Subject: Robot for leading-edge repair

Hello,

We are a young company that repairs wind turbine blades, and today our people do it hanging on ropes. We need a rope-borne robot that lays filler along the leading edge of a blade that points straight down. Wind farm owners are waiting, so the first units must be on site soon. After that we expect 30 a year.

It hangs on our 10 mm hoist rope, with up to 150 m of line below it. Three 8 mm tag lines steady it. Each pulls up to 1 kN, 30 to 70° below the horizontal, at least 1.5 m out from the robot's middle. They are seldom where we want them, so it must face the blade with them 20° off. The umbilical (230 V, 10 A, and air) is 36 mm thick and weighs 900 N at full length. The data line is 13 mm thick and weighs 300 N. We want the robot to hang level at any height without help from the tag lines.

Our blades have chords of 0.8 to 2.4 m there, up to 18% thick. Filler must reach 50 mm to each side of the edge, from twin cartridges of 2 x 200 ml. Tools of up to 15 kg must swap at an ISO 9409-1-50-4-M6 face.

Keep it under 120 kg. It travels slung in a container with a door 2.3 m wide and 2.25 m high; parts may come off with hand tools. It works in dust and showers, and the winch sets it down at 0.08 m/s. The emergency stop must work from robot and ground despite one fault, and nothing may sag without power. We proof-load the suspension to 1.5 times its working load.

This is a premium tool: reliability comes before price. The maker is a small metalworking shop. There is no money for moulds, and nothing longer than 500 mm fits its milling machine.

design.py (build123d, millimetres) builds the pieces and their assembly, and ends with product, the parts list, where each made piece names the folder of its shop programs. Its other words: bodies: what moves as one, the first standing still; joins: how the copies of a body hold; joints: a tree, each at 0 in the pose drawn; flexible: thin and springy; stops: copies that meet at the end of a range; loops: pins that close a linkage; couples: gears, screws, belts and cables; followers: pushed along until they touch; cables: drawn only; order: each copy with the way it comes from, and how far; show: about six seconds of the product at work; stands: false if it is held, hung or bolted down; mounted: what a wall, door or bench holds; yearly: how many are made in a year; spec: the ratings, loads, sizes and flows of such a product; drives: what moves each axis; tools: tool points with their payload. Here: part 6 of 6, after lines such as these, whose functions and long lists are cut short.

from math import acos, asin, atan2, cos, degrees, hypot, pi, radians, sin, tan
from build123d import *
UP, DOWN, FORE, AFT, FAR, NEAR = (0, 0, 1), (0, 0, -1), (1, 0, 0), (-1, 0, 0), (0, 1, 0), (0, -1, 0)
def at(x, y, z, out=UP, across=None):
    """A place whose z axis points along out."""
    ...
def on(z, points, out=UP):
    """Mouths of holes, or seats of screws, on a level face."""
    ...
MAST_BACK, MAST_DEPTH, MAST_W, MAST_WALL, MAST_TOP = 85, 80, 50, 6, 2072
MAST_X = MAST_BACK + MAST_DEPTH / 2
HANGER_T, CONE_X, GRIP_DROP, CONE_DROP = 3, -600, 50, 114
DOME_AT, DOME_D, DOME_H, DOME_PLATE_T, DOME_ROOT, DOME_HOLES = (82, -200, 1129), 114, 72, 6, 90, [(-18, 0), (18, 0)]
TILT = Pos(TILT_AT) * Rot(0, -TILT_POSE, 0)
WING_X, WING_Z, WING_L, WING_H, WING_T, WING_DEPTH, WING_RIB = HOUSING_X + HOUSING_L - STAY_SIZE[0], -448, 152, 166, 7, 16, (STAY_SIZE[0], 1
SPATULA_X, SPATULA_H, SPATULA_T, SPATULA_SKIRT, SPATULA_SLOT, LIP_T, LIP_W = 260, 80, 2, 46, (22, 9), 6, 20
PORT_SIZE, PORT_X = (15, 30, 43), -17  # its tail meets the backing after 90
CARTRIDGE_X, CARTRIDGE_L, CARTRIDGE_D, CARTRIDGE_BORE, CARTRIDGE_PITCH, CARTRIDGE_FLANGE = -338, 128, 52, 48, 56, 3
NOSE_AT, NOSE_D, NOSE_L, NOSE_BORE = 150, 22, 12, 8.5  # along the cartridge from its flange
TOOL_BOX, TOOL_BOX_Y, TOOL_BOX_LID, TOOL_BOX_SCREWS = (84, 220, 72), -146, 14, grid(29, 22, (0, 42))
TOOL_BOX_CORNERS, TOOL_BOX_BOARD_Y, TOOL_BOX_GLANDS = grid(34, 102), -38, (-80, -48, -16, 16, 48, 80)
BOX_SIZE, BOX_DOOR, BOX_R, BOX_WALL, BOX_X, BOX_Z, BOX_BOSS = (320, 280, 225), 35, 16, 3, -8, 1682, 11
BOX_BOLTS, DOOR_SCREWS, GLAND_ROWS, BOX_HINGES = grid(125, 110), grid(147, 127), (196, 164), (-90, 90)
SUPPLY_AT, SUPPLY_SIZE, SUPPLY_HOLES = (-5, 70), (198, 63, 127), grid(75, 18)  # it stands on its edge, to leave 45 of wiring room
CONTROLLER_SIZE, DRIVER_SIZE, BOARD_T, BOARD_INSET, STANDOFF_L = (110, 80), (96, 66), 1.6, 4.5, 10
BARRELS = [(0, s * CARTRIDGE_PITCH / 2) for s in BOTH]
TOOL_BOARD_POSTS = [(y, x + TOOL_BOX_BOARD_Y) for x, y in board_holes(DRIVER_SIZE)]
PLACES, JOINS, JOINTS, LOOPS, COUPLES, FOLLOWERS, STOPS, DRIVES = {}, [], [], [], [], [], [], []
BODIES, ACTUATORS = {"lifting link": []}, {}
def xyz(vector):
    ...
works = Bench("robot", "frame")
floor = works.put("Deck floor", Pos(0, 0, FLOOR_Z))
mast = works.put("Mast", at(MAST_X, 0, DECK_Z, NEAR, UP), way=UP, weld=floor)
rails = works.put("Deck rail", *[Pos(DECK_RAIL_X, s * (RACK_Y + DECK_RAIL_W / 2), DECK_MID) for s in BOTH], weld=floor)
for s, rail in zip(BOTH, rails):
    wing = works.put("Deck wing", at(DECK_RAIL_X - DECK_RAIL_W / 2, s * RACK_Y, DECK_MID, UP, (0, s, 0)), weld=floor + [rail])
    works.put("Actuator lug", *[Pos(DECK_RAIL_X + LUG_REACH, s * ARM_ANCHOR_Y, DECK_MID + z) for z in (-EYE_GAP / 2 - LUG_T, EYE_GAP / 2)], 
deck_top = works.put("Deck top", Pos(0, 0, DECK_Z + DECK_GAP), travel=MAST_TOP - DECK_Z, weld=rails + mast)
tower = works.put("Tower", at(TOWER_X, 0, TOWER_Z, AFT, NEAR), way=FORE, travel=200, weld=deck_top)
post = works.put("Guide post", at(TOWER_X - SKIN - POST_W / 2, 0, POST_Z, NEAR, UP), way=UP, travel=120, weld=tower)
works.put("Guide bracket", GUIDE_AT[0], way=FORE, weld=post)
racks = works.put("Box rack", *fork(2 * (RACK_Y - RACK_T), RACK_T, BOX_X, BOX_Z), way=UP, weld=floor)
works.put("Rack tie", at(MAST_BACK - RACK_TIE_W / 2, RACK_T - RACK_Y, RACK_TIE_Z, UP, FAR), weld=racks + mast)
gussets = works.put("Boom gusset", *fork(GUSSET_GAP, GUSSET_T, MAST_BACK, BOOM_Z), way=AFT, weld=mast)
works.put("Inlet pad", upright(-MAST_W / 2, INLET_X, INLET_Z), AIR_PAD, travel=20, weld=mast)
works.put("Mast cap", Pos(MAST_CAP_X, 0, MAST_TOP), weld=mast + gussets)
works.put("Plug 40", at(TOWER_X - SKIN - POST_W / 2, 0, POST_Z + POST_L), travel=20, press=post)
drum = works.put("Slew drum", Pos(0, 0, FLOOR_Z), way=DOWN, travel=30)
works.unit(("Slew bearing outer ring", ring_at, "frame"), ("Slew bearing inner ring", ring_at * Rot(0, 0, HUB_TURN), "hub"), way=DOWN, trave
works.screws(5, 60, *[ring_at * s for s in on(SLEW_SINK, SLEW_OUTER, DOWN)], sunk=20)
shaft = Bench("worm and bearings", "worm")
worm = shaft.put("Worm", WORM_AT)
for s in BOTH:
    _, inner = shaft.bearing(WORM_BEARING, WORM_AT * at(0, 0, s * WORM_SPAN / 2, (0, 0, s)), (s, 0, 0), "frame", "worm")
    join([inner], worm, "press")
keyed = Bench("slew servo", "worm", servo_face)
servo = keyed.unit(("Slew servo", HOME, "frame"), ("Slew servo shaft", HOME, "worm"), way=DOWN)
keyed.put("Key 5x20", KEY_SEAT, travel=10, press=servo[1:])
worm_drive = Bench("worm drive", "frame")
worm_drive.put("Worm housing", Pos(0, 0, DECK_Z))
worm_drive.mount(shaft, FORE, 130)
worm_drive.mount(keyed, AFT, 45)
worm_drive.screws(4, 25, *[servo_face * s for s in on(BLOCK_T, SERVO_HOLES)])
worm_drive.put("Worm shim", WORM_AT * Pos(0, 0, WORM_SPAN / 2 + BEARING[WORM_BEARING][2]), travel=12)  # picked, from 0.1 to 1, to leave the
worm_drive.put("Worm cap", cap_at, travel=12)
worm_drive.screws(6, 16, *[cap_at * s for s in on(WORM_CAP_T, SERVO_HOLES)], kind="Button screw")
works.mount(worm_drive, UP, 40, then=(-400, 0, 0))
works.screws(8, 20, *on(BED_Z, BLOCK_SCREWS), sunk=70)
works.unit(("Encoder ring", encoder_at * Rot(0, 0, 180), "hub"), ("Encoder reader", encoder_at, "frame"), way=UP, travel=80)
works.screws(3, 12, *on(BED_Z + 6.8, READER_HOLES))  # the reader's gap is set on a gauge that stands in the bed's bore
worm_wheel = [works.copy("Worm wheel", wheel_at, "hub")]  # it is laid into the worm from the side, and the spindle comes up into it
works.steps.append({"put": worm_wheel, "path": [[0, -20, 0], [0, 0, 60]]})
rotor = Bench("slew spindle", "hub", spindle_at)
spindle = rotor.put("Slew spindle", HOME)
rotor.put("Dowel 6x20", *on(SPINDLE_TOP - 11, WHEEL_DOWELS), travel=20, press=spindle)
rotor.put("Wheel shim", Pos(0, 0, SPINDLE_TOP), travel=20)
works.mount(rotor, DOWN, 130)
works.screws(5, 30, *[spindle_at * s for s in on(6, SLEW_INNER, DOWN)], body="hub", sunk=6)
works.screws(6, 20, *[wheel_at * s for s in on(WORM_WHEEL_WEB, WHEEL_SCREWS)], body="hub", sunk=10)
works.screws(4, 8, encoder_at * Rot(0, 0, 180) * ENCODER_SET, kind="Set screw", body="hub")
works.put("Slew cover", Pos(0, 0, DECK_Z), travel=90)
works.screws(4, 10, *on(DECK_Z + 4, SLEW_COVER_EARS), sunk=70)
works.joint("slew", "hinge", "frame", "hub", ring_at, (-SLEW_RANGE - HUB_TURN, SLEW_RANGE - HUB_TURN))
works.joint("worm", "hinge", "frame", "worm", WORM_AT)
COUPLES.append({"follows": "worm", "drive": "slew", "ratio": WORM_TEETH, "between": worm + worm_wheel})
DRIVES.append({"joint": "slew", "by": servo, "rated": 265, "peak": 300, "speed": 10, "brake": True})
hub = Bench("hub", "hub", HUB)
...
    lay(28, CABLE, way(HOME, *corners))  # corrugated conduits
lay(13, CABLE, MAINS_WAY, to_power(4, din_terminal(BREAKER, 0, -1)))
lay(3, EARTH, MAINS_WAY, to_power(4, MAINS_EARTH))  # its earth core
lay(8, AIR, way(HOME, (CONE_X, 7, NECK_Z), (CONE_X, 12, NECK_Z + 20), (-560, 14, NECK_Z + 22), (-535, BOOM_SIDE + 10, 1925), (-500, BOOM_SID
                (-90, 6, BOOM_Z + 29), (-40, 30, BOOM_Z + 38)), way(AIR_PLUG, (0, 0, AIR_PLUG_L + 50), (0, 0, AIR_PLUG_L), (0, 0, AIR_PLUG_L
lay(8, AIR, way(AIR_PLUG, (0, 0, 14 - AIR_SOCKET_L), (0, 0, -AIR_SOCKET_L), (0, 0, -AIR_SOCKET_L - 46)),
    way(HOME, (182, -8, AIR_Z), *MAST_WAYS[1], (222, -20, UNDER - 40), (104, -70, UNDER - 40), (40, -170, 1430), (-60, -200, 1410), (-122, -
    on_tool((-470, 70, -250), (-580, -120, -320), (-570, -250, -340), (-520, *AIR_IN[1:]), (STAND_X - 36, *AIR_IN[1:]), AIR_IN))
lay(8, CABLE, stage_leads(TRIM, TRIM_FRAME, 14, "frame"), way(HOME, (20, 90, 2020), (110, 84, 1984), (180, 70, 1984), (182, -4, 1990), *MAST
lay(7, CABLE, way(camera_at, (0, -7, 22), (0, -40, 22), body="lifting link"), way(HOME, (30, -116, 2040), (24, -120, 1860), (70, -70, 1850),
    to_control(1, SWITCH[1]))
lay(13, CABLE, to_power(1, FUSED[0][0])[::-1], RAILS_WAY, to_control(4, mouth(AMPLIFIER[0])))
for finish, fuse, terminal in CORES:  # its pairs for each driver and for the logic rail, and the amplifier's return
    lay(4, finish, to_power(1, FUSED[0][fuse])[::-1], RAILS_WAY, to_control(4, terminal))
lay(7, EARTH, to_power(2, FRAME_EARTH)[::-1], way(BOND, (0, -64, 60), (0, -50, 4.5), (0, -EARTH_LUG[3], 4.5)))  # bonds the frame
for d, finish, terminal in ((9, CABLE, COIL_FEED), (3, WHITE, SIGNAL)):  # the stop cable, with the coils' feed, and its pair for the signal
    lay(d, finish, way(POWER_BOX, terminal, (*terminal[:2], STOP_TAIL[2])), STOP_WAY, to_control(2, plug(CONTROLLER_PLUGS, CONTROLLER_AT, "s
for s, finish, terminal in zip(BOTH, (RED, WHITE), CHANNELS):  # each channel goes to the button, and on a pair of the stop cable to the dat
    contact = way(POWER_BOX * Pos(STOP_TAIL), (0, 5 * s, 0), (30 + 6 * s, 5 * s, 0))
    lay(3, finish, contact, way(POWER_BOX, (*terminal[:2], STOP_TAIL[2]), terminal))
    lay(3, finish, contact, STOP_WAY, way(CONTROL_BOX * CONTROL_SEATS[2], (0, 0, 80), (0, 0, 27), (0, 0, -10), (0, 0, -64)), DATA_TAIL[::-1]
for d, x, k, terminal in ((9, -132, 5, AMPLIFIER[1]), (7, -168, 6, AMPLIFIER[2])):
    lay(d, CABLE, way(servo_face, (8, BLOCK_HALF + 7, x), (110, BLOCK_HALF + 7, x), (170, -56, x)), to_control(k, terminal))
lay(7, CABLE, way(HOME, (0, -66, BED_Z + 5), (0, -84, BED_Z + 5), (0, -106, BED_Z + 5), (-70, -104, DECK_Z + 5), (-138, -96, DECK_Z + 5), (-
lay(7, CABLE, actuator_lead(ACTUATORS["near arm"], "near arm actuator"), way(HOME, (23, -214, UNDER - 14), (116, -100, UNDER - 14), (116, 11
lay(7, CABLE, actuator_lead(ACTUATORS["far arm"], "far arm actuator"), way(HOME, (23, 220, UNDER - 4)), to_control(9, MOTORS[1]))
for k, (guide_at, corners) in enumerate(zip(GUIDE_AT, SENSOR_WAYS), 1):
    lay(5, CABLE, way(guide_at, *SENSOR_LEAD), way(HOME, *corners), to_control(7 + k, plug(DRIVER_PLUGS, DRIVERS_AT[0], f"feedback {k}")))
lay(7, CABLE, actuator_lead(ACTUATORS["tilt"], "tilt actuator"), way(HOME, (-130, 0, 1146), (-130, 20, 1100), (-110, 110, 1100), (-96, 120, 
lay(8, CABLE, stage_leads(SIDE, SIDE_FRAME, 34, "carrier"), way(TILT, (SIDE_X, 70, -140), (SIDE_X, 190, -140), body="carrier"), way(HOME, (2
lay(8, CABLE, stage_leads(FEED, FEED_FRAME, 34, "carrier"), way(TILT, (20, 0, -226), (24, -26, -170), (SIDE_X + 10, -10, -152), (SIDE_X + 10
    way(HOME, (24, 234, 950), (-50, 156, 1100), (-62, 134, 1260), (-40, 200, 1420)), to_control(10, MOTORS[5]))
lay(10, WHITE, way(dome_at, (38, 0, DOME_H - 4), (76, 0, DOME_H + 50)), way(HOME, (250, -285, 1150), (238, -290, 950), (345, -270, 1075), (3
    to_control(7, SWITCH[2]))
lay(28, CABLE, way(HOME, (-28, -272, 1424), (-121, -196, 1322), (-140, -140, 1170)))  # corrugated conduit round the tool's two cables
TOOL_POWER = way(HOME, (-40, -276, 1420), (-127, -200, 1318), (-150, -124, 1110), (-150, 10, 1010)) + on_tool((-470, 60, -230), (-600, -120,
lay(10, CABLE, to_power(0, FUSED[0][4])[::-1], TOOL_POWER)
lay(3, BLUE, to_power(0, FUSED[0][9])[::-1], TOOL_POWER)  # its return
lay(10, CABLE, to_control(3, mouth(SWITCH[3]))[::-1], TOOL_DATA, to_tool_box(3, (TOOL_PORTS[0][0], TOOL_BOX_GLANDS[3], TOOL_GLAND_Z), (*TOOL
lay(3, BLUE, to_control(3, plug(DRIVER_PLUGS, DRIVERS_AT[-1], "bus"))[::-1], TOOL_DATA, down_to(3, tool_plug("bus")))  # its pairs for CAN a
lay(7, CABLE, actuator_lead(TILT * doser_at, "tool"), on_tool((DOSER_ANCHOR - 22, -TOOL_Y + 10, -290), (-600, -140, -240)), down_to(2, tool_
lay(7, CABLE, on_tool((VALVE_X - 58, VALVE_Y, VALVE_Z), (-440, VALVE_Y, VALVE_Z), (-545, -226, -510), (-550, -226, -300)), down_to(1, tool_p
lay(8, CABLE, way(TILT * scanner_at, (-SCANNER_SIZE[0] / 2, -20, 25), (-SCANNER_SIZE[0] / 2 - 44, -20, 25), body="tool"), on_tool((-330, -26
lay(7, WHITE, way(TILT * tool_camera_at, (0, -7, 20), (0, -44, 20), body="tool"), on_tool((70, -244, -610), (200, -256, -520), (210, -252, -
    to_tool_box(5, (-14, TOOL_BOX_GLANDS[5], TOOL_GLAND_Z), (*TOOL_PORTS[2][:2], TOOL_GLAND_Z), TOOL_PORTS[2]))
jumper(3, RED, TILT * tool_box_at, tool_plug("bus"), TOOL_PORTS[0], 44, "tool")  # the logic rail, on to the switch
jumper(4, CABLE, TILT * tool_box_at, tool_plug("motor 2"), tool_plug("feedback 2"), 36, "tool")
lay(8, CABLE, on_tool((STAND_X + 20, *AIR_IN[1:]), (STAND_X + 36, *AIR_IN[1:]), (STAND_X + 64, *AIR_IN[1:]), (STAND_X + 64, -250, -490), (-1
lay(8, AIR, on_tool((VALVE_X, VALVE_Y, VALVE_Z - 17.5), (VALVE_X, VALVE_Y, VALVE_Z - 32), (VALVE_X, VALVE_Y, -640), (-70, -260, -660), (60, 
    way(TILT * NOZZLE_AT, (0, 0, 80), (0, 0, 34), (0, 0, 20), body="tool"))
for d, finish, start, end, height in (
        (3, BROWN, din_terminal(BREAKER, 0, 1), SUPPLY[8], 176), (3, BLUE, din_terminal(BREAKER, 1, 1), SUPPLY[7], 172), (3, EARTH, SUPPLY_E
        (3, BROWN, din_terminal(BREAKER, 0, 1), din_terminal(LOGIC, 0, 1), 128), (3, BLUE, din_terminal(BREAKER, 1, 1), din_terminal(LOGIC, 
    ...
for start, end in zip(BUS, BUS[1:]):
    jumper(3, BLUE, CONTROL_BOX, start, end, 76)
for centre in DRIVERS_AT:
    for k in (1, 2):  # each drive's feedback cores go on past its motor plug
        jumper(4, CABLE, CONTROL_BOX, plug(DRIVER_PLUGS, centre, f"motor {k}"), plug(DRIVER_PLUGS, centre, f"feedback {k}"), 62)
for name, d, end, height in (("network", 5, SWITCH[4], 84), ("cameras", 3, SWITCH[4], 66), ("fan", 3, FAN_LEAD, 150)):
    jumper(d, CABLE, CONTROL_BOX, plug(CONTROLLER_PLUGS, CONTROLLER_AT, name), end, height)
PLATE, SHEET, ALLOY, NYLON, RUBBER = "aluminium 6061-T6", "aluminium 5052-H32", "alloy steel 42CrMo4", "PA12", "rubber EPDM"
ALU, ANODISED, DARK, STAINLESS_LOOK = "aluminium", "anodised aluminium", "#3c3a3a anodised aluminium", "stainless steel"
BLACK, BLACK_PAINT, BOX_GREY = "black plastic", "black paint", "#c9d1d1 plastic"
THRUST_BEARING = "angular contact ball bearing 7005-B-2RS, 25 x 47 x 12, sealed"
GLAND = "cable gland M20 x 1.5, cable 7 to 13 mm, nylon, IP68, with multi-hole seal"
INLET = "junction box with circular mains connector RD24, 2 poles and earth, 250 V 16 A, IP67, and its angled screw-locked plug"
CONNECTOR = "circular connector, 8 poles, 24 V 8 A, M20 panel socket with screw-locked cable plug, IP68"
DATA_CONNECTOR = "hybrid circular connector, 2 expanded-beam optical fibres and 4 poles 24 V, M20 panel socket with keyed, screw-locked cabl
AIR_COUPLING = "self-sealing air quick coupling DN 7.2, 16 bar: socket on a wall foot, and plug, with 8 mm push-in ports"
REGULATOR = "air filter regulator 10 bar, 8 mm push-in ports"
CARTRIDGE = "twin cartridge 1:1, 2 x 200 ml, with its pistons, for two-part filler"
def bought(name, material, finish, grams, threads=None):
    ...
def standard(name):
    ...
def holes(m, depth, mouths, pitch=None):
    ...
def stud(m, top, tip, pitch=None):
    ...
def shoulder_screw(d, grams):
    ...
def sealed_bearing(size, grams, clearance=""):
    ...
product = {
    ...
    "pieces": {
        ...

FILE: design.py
        "Umbilical grip": bought("cable support grip with thimble eye, for 32 to 38 mm cable, coated stainless mesh, 2 kN working load", "stainless steel", BLACK_PAINT, 260),
        "Data grip": bought("cable support grip with offset thimble eye, for 12 to 15 mm cable, coated stainless mesh, 0.7 kN working load", "stainless steel", BLACK_PAINT, 60),
        "Plug 40": bought("ribbed tube plug 40 x 40", "LDPE", "grey plastic", 9),
        "Rubber foot": bought("plug-in rubber foot for 30 x 30 tube, 15 high, 60 Shore A", RUBBER, "black rubber", 19),
        "Plug 25": bought("ribbed tube plug 25 x 25", "LDPE", BLACK, 4),
        "Buffer": bought("screw-on rubber bumper 38 x 14 with steel washer", "rubber EPDM", "black rubber", 20),
        "Fender": bought("self-adhesive rubbing strip 24 x 10, rigid PVC, 200 long", "PVC", "light grey plastic", 55),
        "Edge trim": bought("edge trim for 3 mm sheet, 12 x 7, EPDM, 100 long", RUBBER, "black rubber", 6),
        "Bush 12": bought("flanged plain bush 12 x 14 x 12, flange 20, plastic", "acetal (POM)", "grey plastic", 1),
        "Bush 16": bought("flanged plain bush 16 x 18 x 17, flange 24, bronze-backed with a PTFE lining, 250 MPa static", "bronze", "bronze", 9),
        "Dowel 4x16": standard("ISO2338 4x16"),
        "Dowel 6x16": {"bought": "ISO2338 6x16"},
        "Dowel 6x20": {"bought": "ISO2338 6x20"},
        "Key 5x20": bought("parallel key 5 x 5 x 20, DIN 6885 A", "steel", "steel", 3.7),
        "Standoff": bought("hexagon standoff M3 x 10, male-female, brass", "brass", "brass", 2, holes(3, 6, [at(0, 0, STANDOFF_L)]) + stud(3, 0, -5)),
        "Earth lug": bought("uninsulated tubular ring lug M5, 2.5 mm2, tinned", "copper", "tin", 1),
        "Lock washer M5": bought("spring lock washer M5, DIN 127 B, 5.1 x 9.2 x 1.2", "stainless steel", STAINLESS_LOOK, 0.4),
        "Contact washer M5": bought("serrated lock washer M5, DIN 6798 A, 5.3 x 10 x 0.6", "stainless steel", STAINLESS_LOOK, 0.2),
        "Pin washer 12": bought("washer for pins 12 x 25 x 3, DIN 1440", "stainless steel", STAINLESS_LOOK, 9),
        "Shim": bought("shim ring 19 x 26 x 0.5, DIN 988", "steel", "steel", 1),
        "Worm shim": bought("shim ring 37 x 47 x 0.5, DIN 988", "steel", "steel", 2.5),
        "Panel socket": bought(CONNECTOR, "PA6", BLACK, 12, stud(20, 0, -10, 1.5)),
        "Cable plug": bought(CONNECTOR, "PA6", BLACK, 22),
        "Data socket": bought(DATA_CONNECTOR, "aluminium", DARK, 30, stud(20, 0, -10, 1.5)),
        "Data plug": bought(DATA_CONNECTOR, "aluminium", DARK, 50),
        "Gland": bought(GLAND, "PA6", BLACK, 11, stud(20, 0, -10, 1.5)),
        "Gland nut": bought("locknut M20 x 1.5 for a cable gland, nylon", "PA6", BLACK, 2, holes(20, 5, [at(0, 0, 5)], 1.5)),

        "Power box": bought("enclosure 320 x 280 x 225, polycarbonate, with stop button hole", "PC V0", BOX_GREY, 1400, holes(5, 14, on(BOX_SIZE[2], DOOR_SCREWS))),
        "Control box": bought("enclosure 320 x 280 x 225, polycarbonate", "PC V0", BOX_GREY, 1400, holes(5, 14, on(BOX_SIZE[2], DOOR_SCREWS))),
        "Box door": bought("enclosure cover 320 x 280 x 35, polycarbonate, with foamed gasket", "PC V0", BOX_GREY, 450),
        "Fan": bought("fan 24 V 2 W, 60 x 60 x 25, IP55", "PBT", BLACK, 65),
        "Fan mat": bought("filter mat G3, polyester, 52 x 52 x 5", "felt", "black felt", 1),
        "Louvre mat": bought("filter mat G3, polyester, 110 x 88 x 6", "felt", "white felt", 2),
        "Power supply": bought("enclosed power supply 230 V to 24 V 1000 W, 42 A, coated, with covered terminals", "aluminium", ALU, 1530, holes(4, 5, on(0, SUPPLY_HOLES, DOWN))),
        "Mounting rail": bought("top-hat mounting rail 35 x 7.5, 264 long", "steel", "zinc steel", 88),
        "Breaker": bought("earth-leakage circuit breaker 230 V 10 A 30 mA, rail clip", "PA6", "white plastic", 220),
        "Logic supply": bought("power supply 230 V to 24 V 60 W, 2.5 A, rail clip", "PC V0", "grey plastic", 330),
        "Safety relay": bought("safety relay 24 V 2 W, two channels with cross-fault detection, feedback loop, 3 forcibly guided contacts 6 A, PL e, rail clip", "PA6", "yellow plastic", 180),
        "Contactor": bought("safety contactor 24 V coil 2 W, 40 A, with mirror contact, rail clip", "PA6", "dark grey plastic", 400),
        "Terminal block": bought("fused terminal block, 10 ways, 6 mm2, 41 A, with bridges, rail clip", "PA6", "grey plastic", 150),
        "Slew amplifier": bought("amplifier 24 V, 15 A, 30 A peak, with brake output, BiSS input and CAN", "aluminium", DARK, 300),
        "Network switch": bought("Ethernet switch 24 V 4 W, 1 optical fibre port and 4 copper ports", "aluminium", "blue paint", 150),
        "Tool switch": bought("Ethernet switch 24 V 2 W, 3 ports", "aluminium", "blue paint", 45),
        "Stop button": bought("emergency stop button 22 mm, 2 NC, 24 V 3 A", "PA6", "red plastic", 60, stud(22, 0, -12, 1.5)),
        "Stop button nut": bought("fixing nut M22 x 1.5 for a push button", "PA6", BLACK, 3, holes(22, 6, [at(0, 0, 6)], 1.5)),
        "Mains inlet": bought(INLET, "PA6", BOX_GREY, 240),
        "Mains inlet cap": bought(INLET, "PA6", "#1f6fb0 plastic", 60),
        "Air socket": bought(AIR_COUPLING, "aluminium and steel", ALU, 130),
        "Air plug": bought(AIR_COUPLING, "steel", "zinc steel", 30),
        "Ground coupler": bought("heavy-duty hybrid plug: 230 V 16 A, 2 optical fibres, 2 stop loops and 8 mm air, IP67", "aluminium", "grey paint", 900),
        "Camera": bought("network camera 24 V 3 W, IP67", "aluminium", "light grey paint", 190),
        "Dome camera": bought("dome network camera 24 V 5 W, IP67", "ASA", "white plastic", 380, holes(4, 10, on(0, DOME_HOLES, DOWN))),
        "Guide sensor": bought("optical proximity sensor 5 to 24 V, NPN, 100 mm, IP67", "PBT", BLACK, 18),
        "Scanner": bought("laser profile scanner 24 V 6 W, IP67", "aluminium", "#a9abad paint", 650),
        "Tool box": bought("enclosure 220 x 84 x 72, polycarbonate, with membrane vent", "PC V0", BOX_GREY, 230, holes(4, 12, on(TOOL_BOX[2], TOOL_BOX_CORNERS)) + holes(3, 8, on(STANDOFF_L, TOOL_BOARD_POSTS))),
        "Tool box lid": bought("enclosure lid 220 x 84, polycarbonate, with foamed gasket", "PC V0", BOX_GREY, 100),
        "Regulator": bought(REGULATOR, "aluminium", BLACK_PAINT, 570),
        "Regulator knob": bought(REGULATOR, "acetal (POM)", "#8fb5ac plastic", 70),
        "Air valve": bought("solenoid valve 2/2, 24 V 3 W, 10 bar, 8 mm push-in ports", "aluminium", ALU, 120),
        "Air nozzle": bought("blow-off nozzle with 8 mm push-in port", "aluminium", ALU, 40),
        "Cartridge": bought(CARTRIDGE, "PP", "white plastic", 110, stud(NOSE_D, NOSE_AT + NOSE_L, NOSE_AT, 1.5)),
        "Cartridge piston": bought(CARTRIDGE, "HDPE", "white plastic", 9),
        "Static mixer": bought("static mixer 13 mm, 12 elements, with elbows, hose spigot and union nut M22 x 1.5", "PP", "white plastic", 30, holes(NOSE_D, NOSE_L - 1, [at(0, 0, 1, DOWN)], 1.5)),
        "Filler hose": bought("braided hose 13 x 19, EPDM, 10 bar, 550 long", RUBBER, "black rubber", 95),
        "Hose clip": bought("worm-drive hose clip 16 to 25 x 9, stainless", "stainless steel", STAINLESS_LOOK, 12),
        "Bearing 6000 inner ring": sealed_bearing(6000, 6, " C3"),
        "Bearing 6000 outer ring": sealed_bearing(6000, 13, " C3"),
        "Bearing 6804 inner ring": sealed_bearing(6804, 6),
        "Bearing 6804 outer ring": sealed_bearing(6804, 12),
        "Bearing 7005 inner ring": bought(THRUST_BEARING, "bearing steel", "steel", 27),
        "Bearing 7005 outer ring": bought(THRUST_BEARING, "bearing steel", "steel", 53),
        "Button screw M4x10": standard("ISO7380 M4x10"),
        "Button screw M4x14": standard("ISO7380 M4x14"),
        "Button screw M4x20": standard("ISO7380 M4x20"),
        "Button screw M4x45": standard("ISO7380 M4x45"),
        "Button screw M5x16": standard("ISO7380 M5x16"),
        "Button screw M5x20": standard("ISO7380 M5x20"),
        "Button screw M6x16": standard("ISO7380 M6x16"),
        "Cap screw M3x6": standard("ISO4762 M3x6"),
        "Cap screw M3x8": standard("ISO4762 M3x8"),
        "Cap screw M3x12": standard("ISO4762 M3x12"),
        "Cap screw M3x22": standard("ISO4762 M3x22"),
        "Cap screw M4x6": standard("ISO4762 M4x6"),
        "Cap screw M4x8": standard("ISO4762 M4x8"),
        "Cap screw M4x10": standard("ISO4762 M4x10"),
        "Cap screw M4x12": standard("ISO4762 M4x12"),
        "Cap screw M4x14": standard("ISO4762 M4x14"),
        "Cap screw M4x16": standard("ISO4762 M4x16"),
        "Cap screw M4x25": standard("ISO4762 M4x25"),
        "Cap screw M5x8": standard("ISO4762 M5x8"),
        "Cap screw M5x12": standard("ISO4762 M5x12"),
        "Cap screw M5x14": standard("ISO4762 M5x14"),
        "Cap screw M5x16": standard("ISO4762 M5x16"),
        "Cap screw M5x20": standard("ISO4762 M5x20"),
        "Cap screw M5x25": standard("ISO4762 M5x25"),
        "Cap screw M5x30": standard("ISO4762 M5x30"),
        "Cap screw M5x60": standard("ISO4762 M5x60"),
        "Cap screw M6x14": standard("ISO4762 M6x14"),
        "Cap screw M6x16": standard("ISO4762 M6x16"),
        "Cap screw M6x20": standard("ISO4762 M6x20"),
        "Cap screw M6x25": standard("ISO4762 M6x25"),
        "Cap screw M6x30": standard("ISO4762 M6x30"),
        "Cap screw M6x40": standard("ISO4762 M6x40"),
        "Cap screw M6x45": standard("ISO4762 M6x45"),
        "Cap screw M6x50": standard("ISO4762 M6x50"),
        "Cap screw M6x60": standard("ISO4762 M6x60"),
        "Cap screw M8x16": standard("ISO4762 M8x16"),
        "Cap screw M8x20": standard("ISO4762 M8x20"),
        "Cap screw M8x25": standard("ISO4762 M8x25"),
        "Cap screw M8x30": standard("ISO4762 M8x30"),
        "Cap screw M8x50": standard("ISO4762 M8x50"),
        "Cap screw M8x60": standard("ISO4762 M8x60"),
        "Cap screw M8x65": standard("ISO4762 M8x65"),
        "Lock nut M4": standard("ISO10511 M4"),
        "Lock nut M5": standard("ISO7040 M5"),
        "Lock nut M6": standard("ISO7040 M6"),
        "Lock nut M8": standard("ISO7040 M8"),
        "Lock nut M10": standard("ISO7040 M10"),
        "Lock nut M12": standard("ISO7040 M12"),
        "Set screw M4x8": standard("ISO4026 M4x8"),
        "Shoulder screw 6x30": shoulder_screw(6, 10),
        "Shoulder screw 12x70": shoulder_screw(12, 85),
        "Shoulder screw 16x80": shoulder_screw(16, 170),
        "Washer M10": standard("ISO7089 M10"),
        "Washer M12": standard("ISO7089 M12"),
    },
    "bodies": BODIES,
    "joins": JOINS,
    "joints": JOINTS,
    "loops": LOOPS,
    "couples": COUPLES,
    "followers": FOLLOWERS,
    "stops": STOPS,
    "drives": DRIVES,
    "tools": [{"on": "Tool flange-1", "at": xyz((TILT * SPATULA_AT * Pos(LIP_T, 0, 0)).position), "payload_kg": 5}],
    "cables": CABLES,
    "order": works.steps,
    "stands": False,
    "mounted": hoist_ring[1:],
    "show": [
        {"move": {"near arm": 40, "far arm": 40, "feed": -110, "tilt": -8, "slew": -16}, "seconds": 1.2},
        {"move": {"slew": 0, "trim": 100}, "seconds": 0.8},
        {"move": {"near arm": 0, "far arm": 0, "side": 50}, "seconds": 1},
        {"move": {"side": 0, "tilt": 0, "feed": 0, "trim": 0}, "seconds": 1},
        {"move": {"doser": 90, "upper near roller": 360, "upper far roller": -360, "lower near roller": 360, "lower far roller": -360, "near wheel": 250, "far wheel": -250}, "seconds": 2, "steady": True},
    ],
    "spec": {
        "grams": 95000,
        "volts": 230,
        "watts": 1060,
        "flows": [{"of": "filler", "bar": 4, "in": xyz((TILT * cartridge_at * Pos(*BARRELS[0], CARTRIDGE_L - 12)).position), "out": xyz((TILT * SPATULA_AT * Pos(PORT_X / 2, 0, 0)).position), "bore": 8}],
        "loads": [
            {"on": "Umbilical grip-1", "newtons": 900, "way": [0, 0, -1], "at": [CONE_X, 0, NECK_Z]},  # 150 m of umbilical
            {"on": "Data grip-1", "newtons": 300, "way": [0, 0, -1]},  # 150 m of data line
            {"on": "Mast-1", "newtons": 5100, "way": [0, 0.15, -0.99], "at": [MAST_X, 0, MAST_TOP - 100]},  # on the hoist ring: the robot, both lines and three tag lines
            {"joint": "near outrigger", "newton_metres": 1350},  # a tag line's 1 kN, 70 degrees down
            {"joint": "slew", "newton_metres": 250},  # the rear outrigger against the umbilical
            {"joint": "tilt", "newton_metres": 230},  # set down on the tool's feet at 2 g
            {"on": "Far wing-1", "newtons": 290, "way": [0, 1, 0], "at": xyz((TILT * wing_at * Pos(WING_L - 12, 4 - WING_DEPTH, 40)).position)},  # the side stage at its limit
            {"joint": "doser", "newtons": 1500},
        ],
    },
}
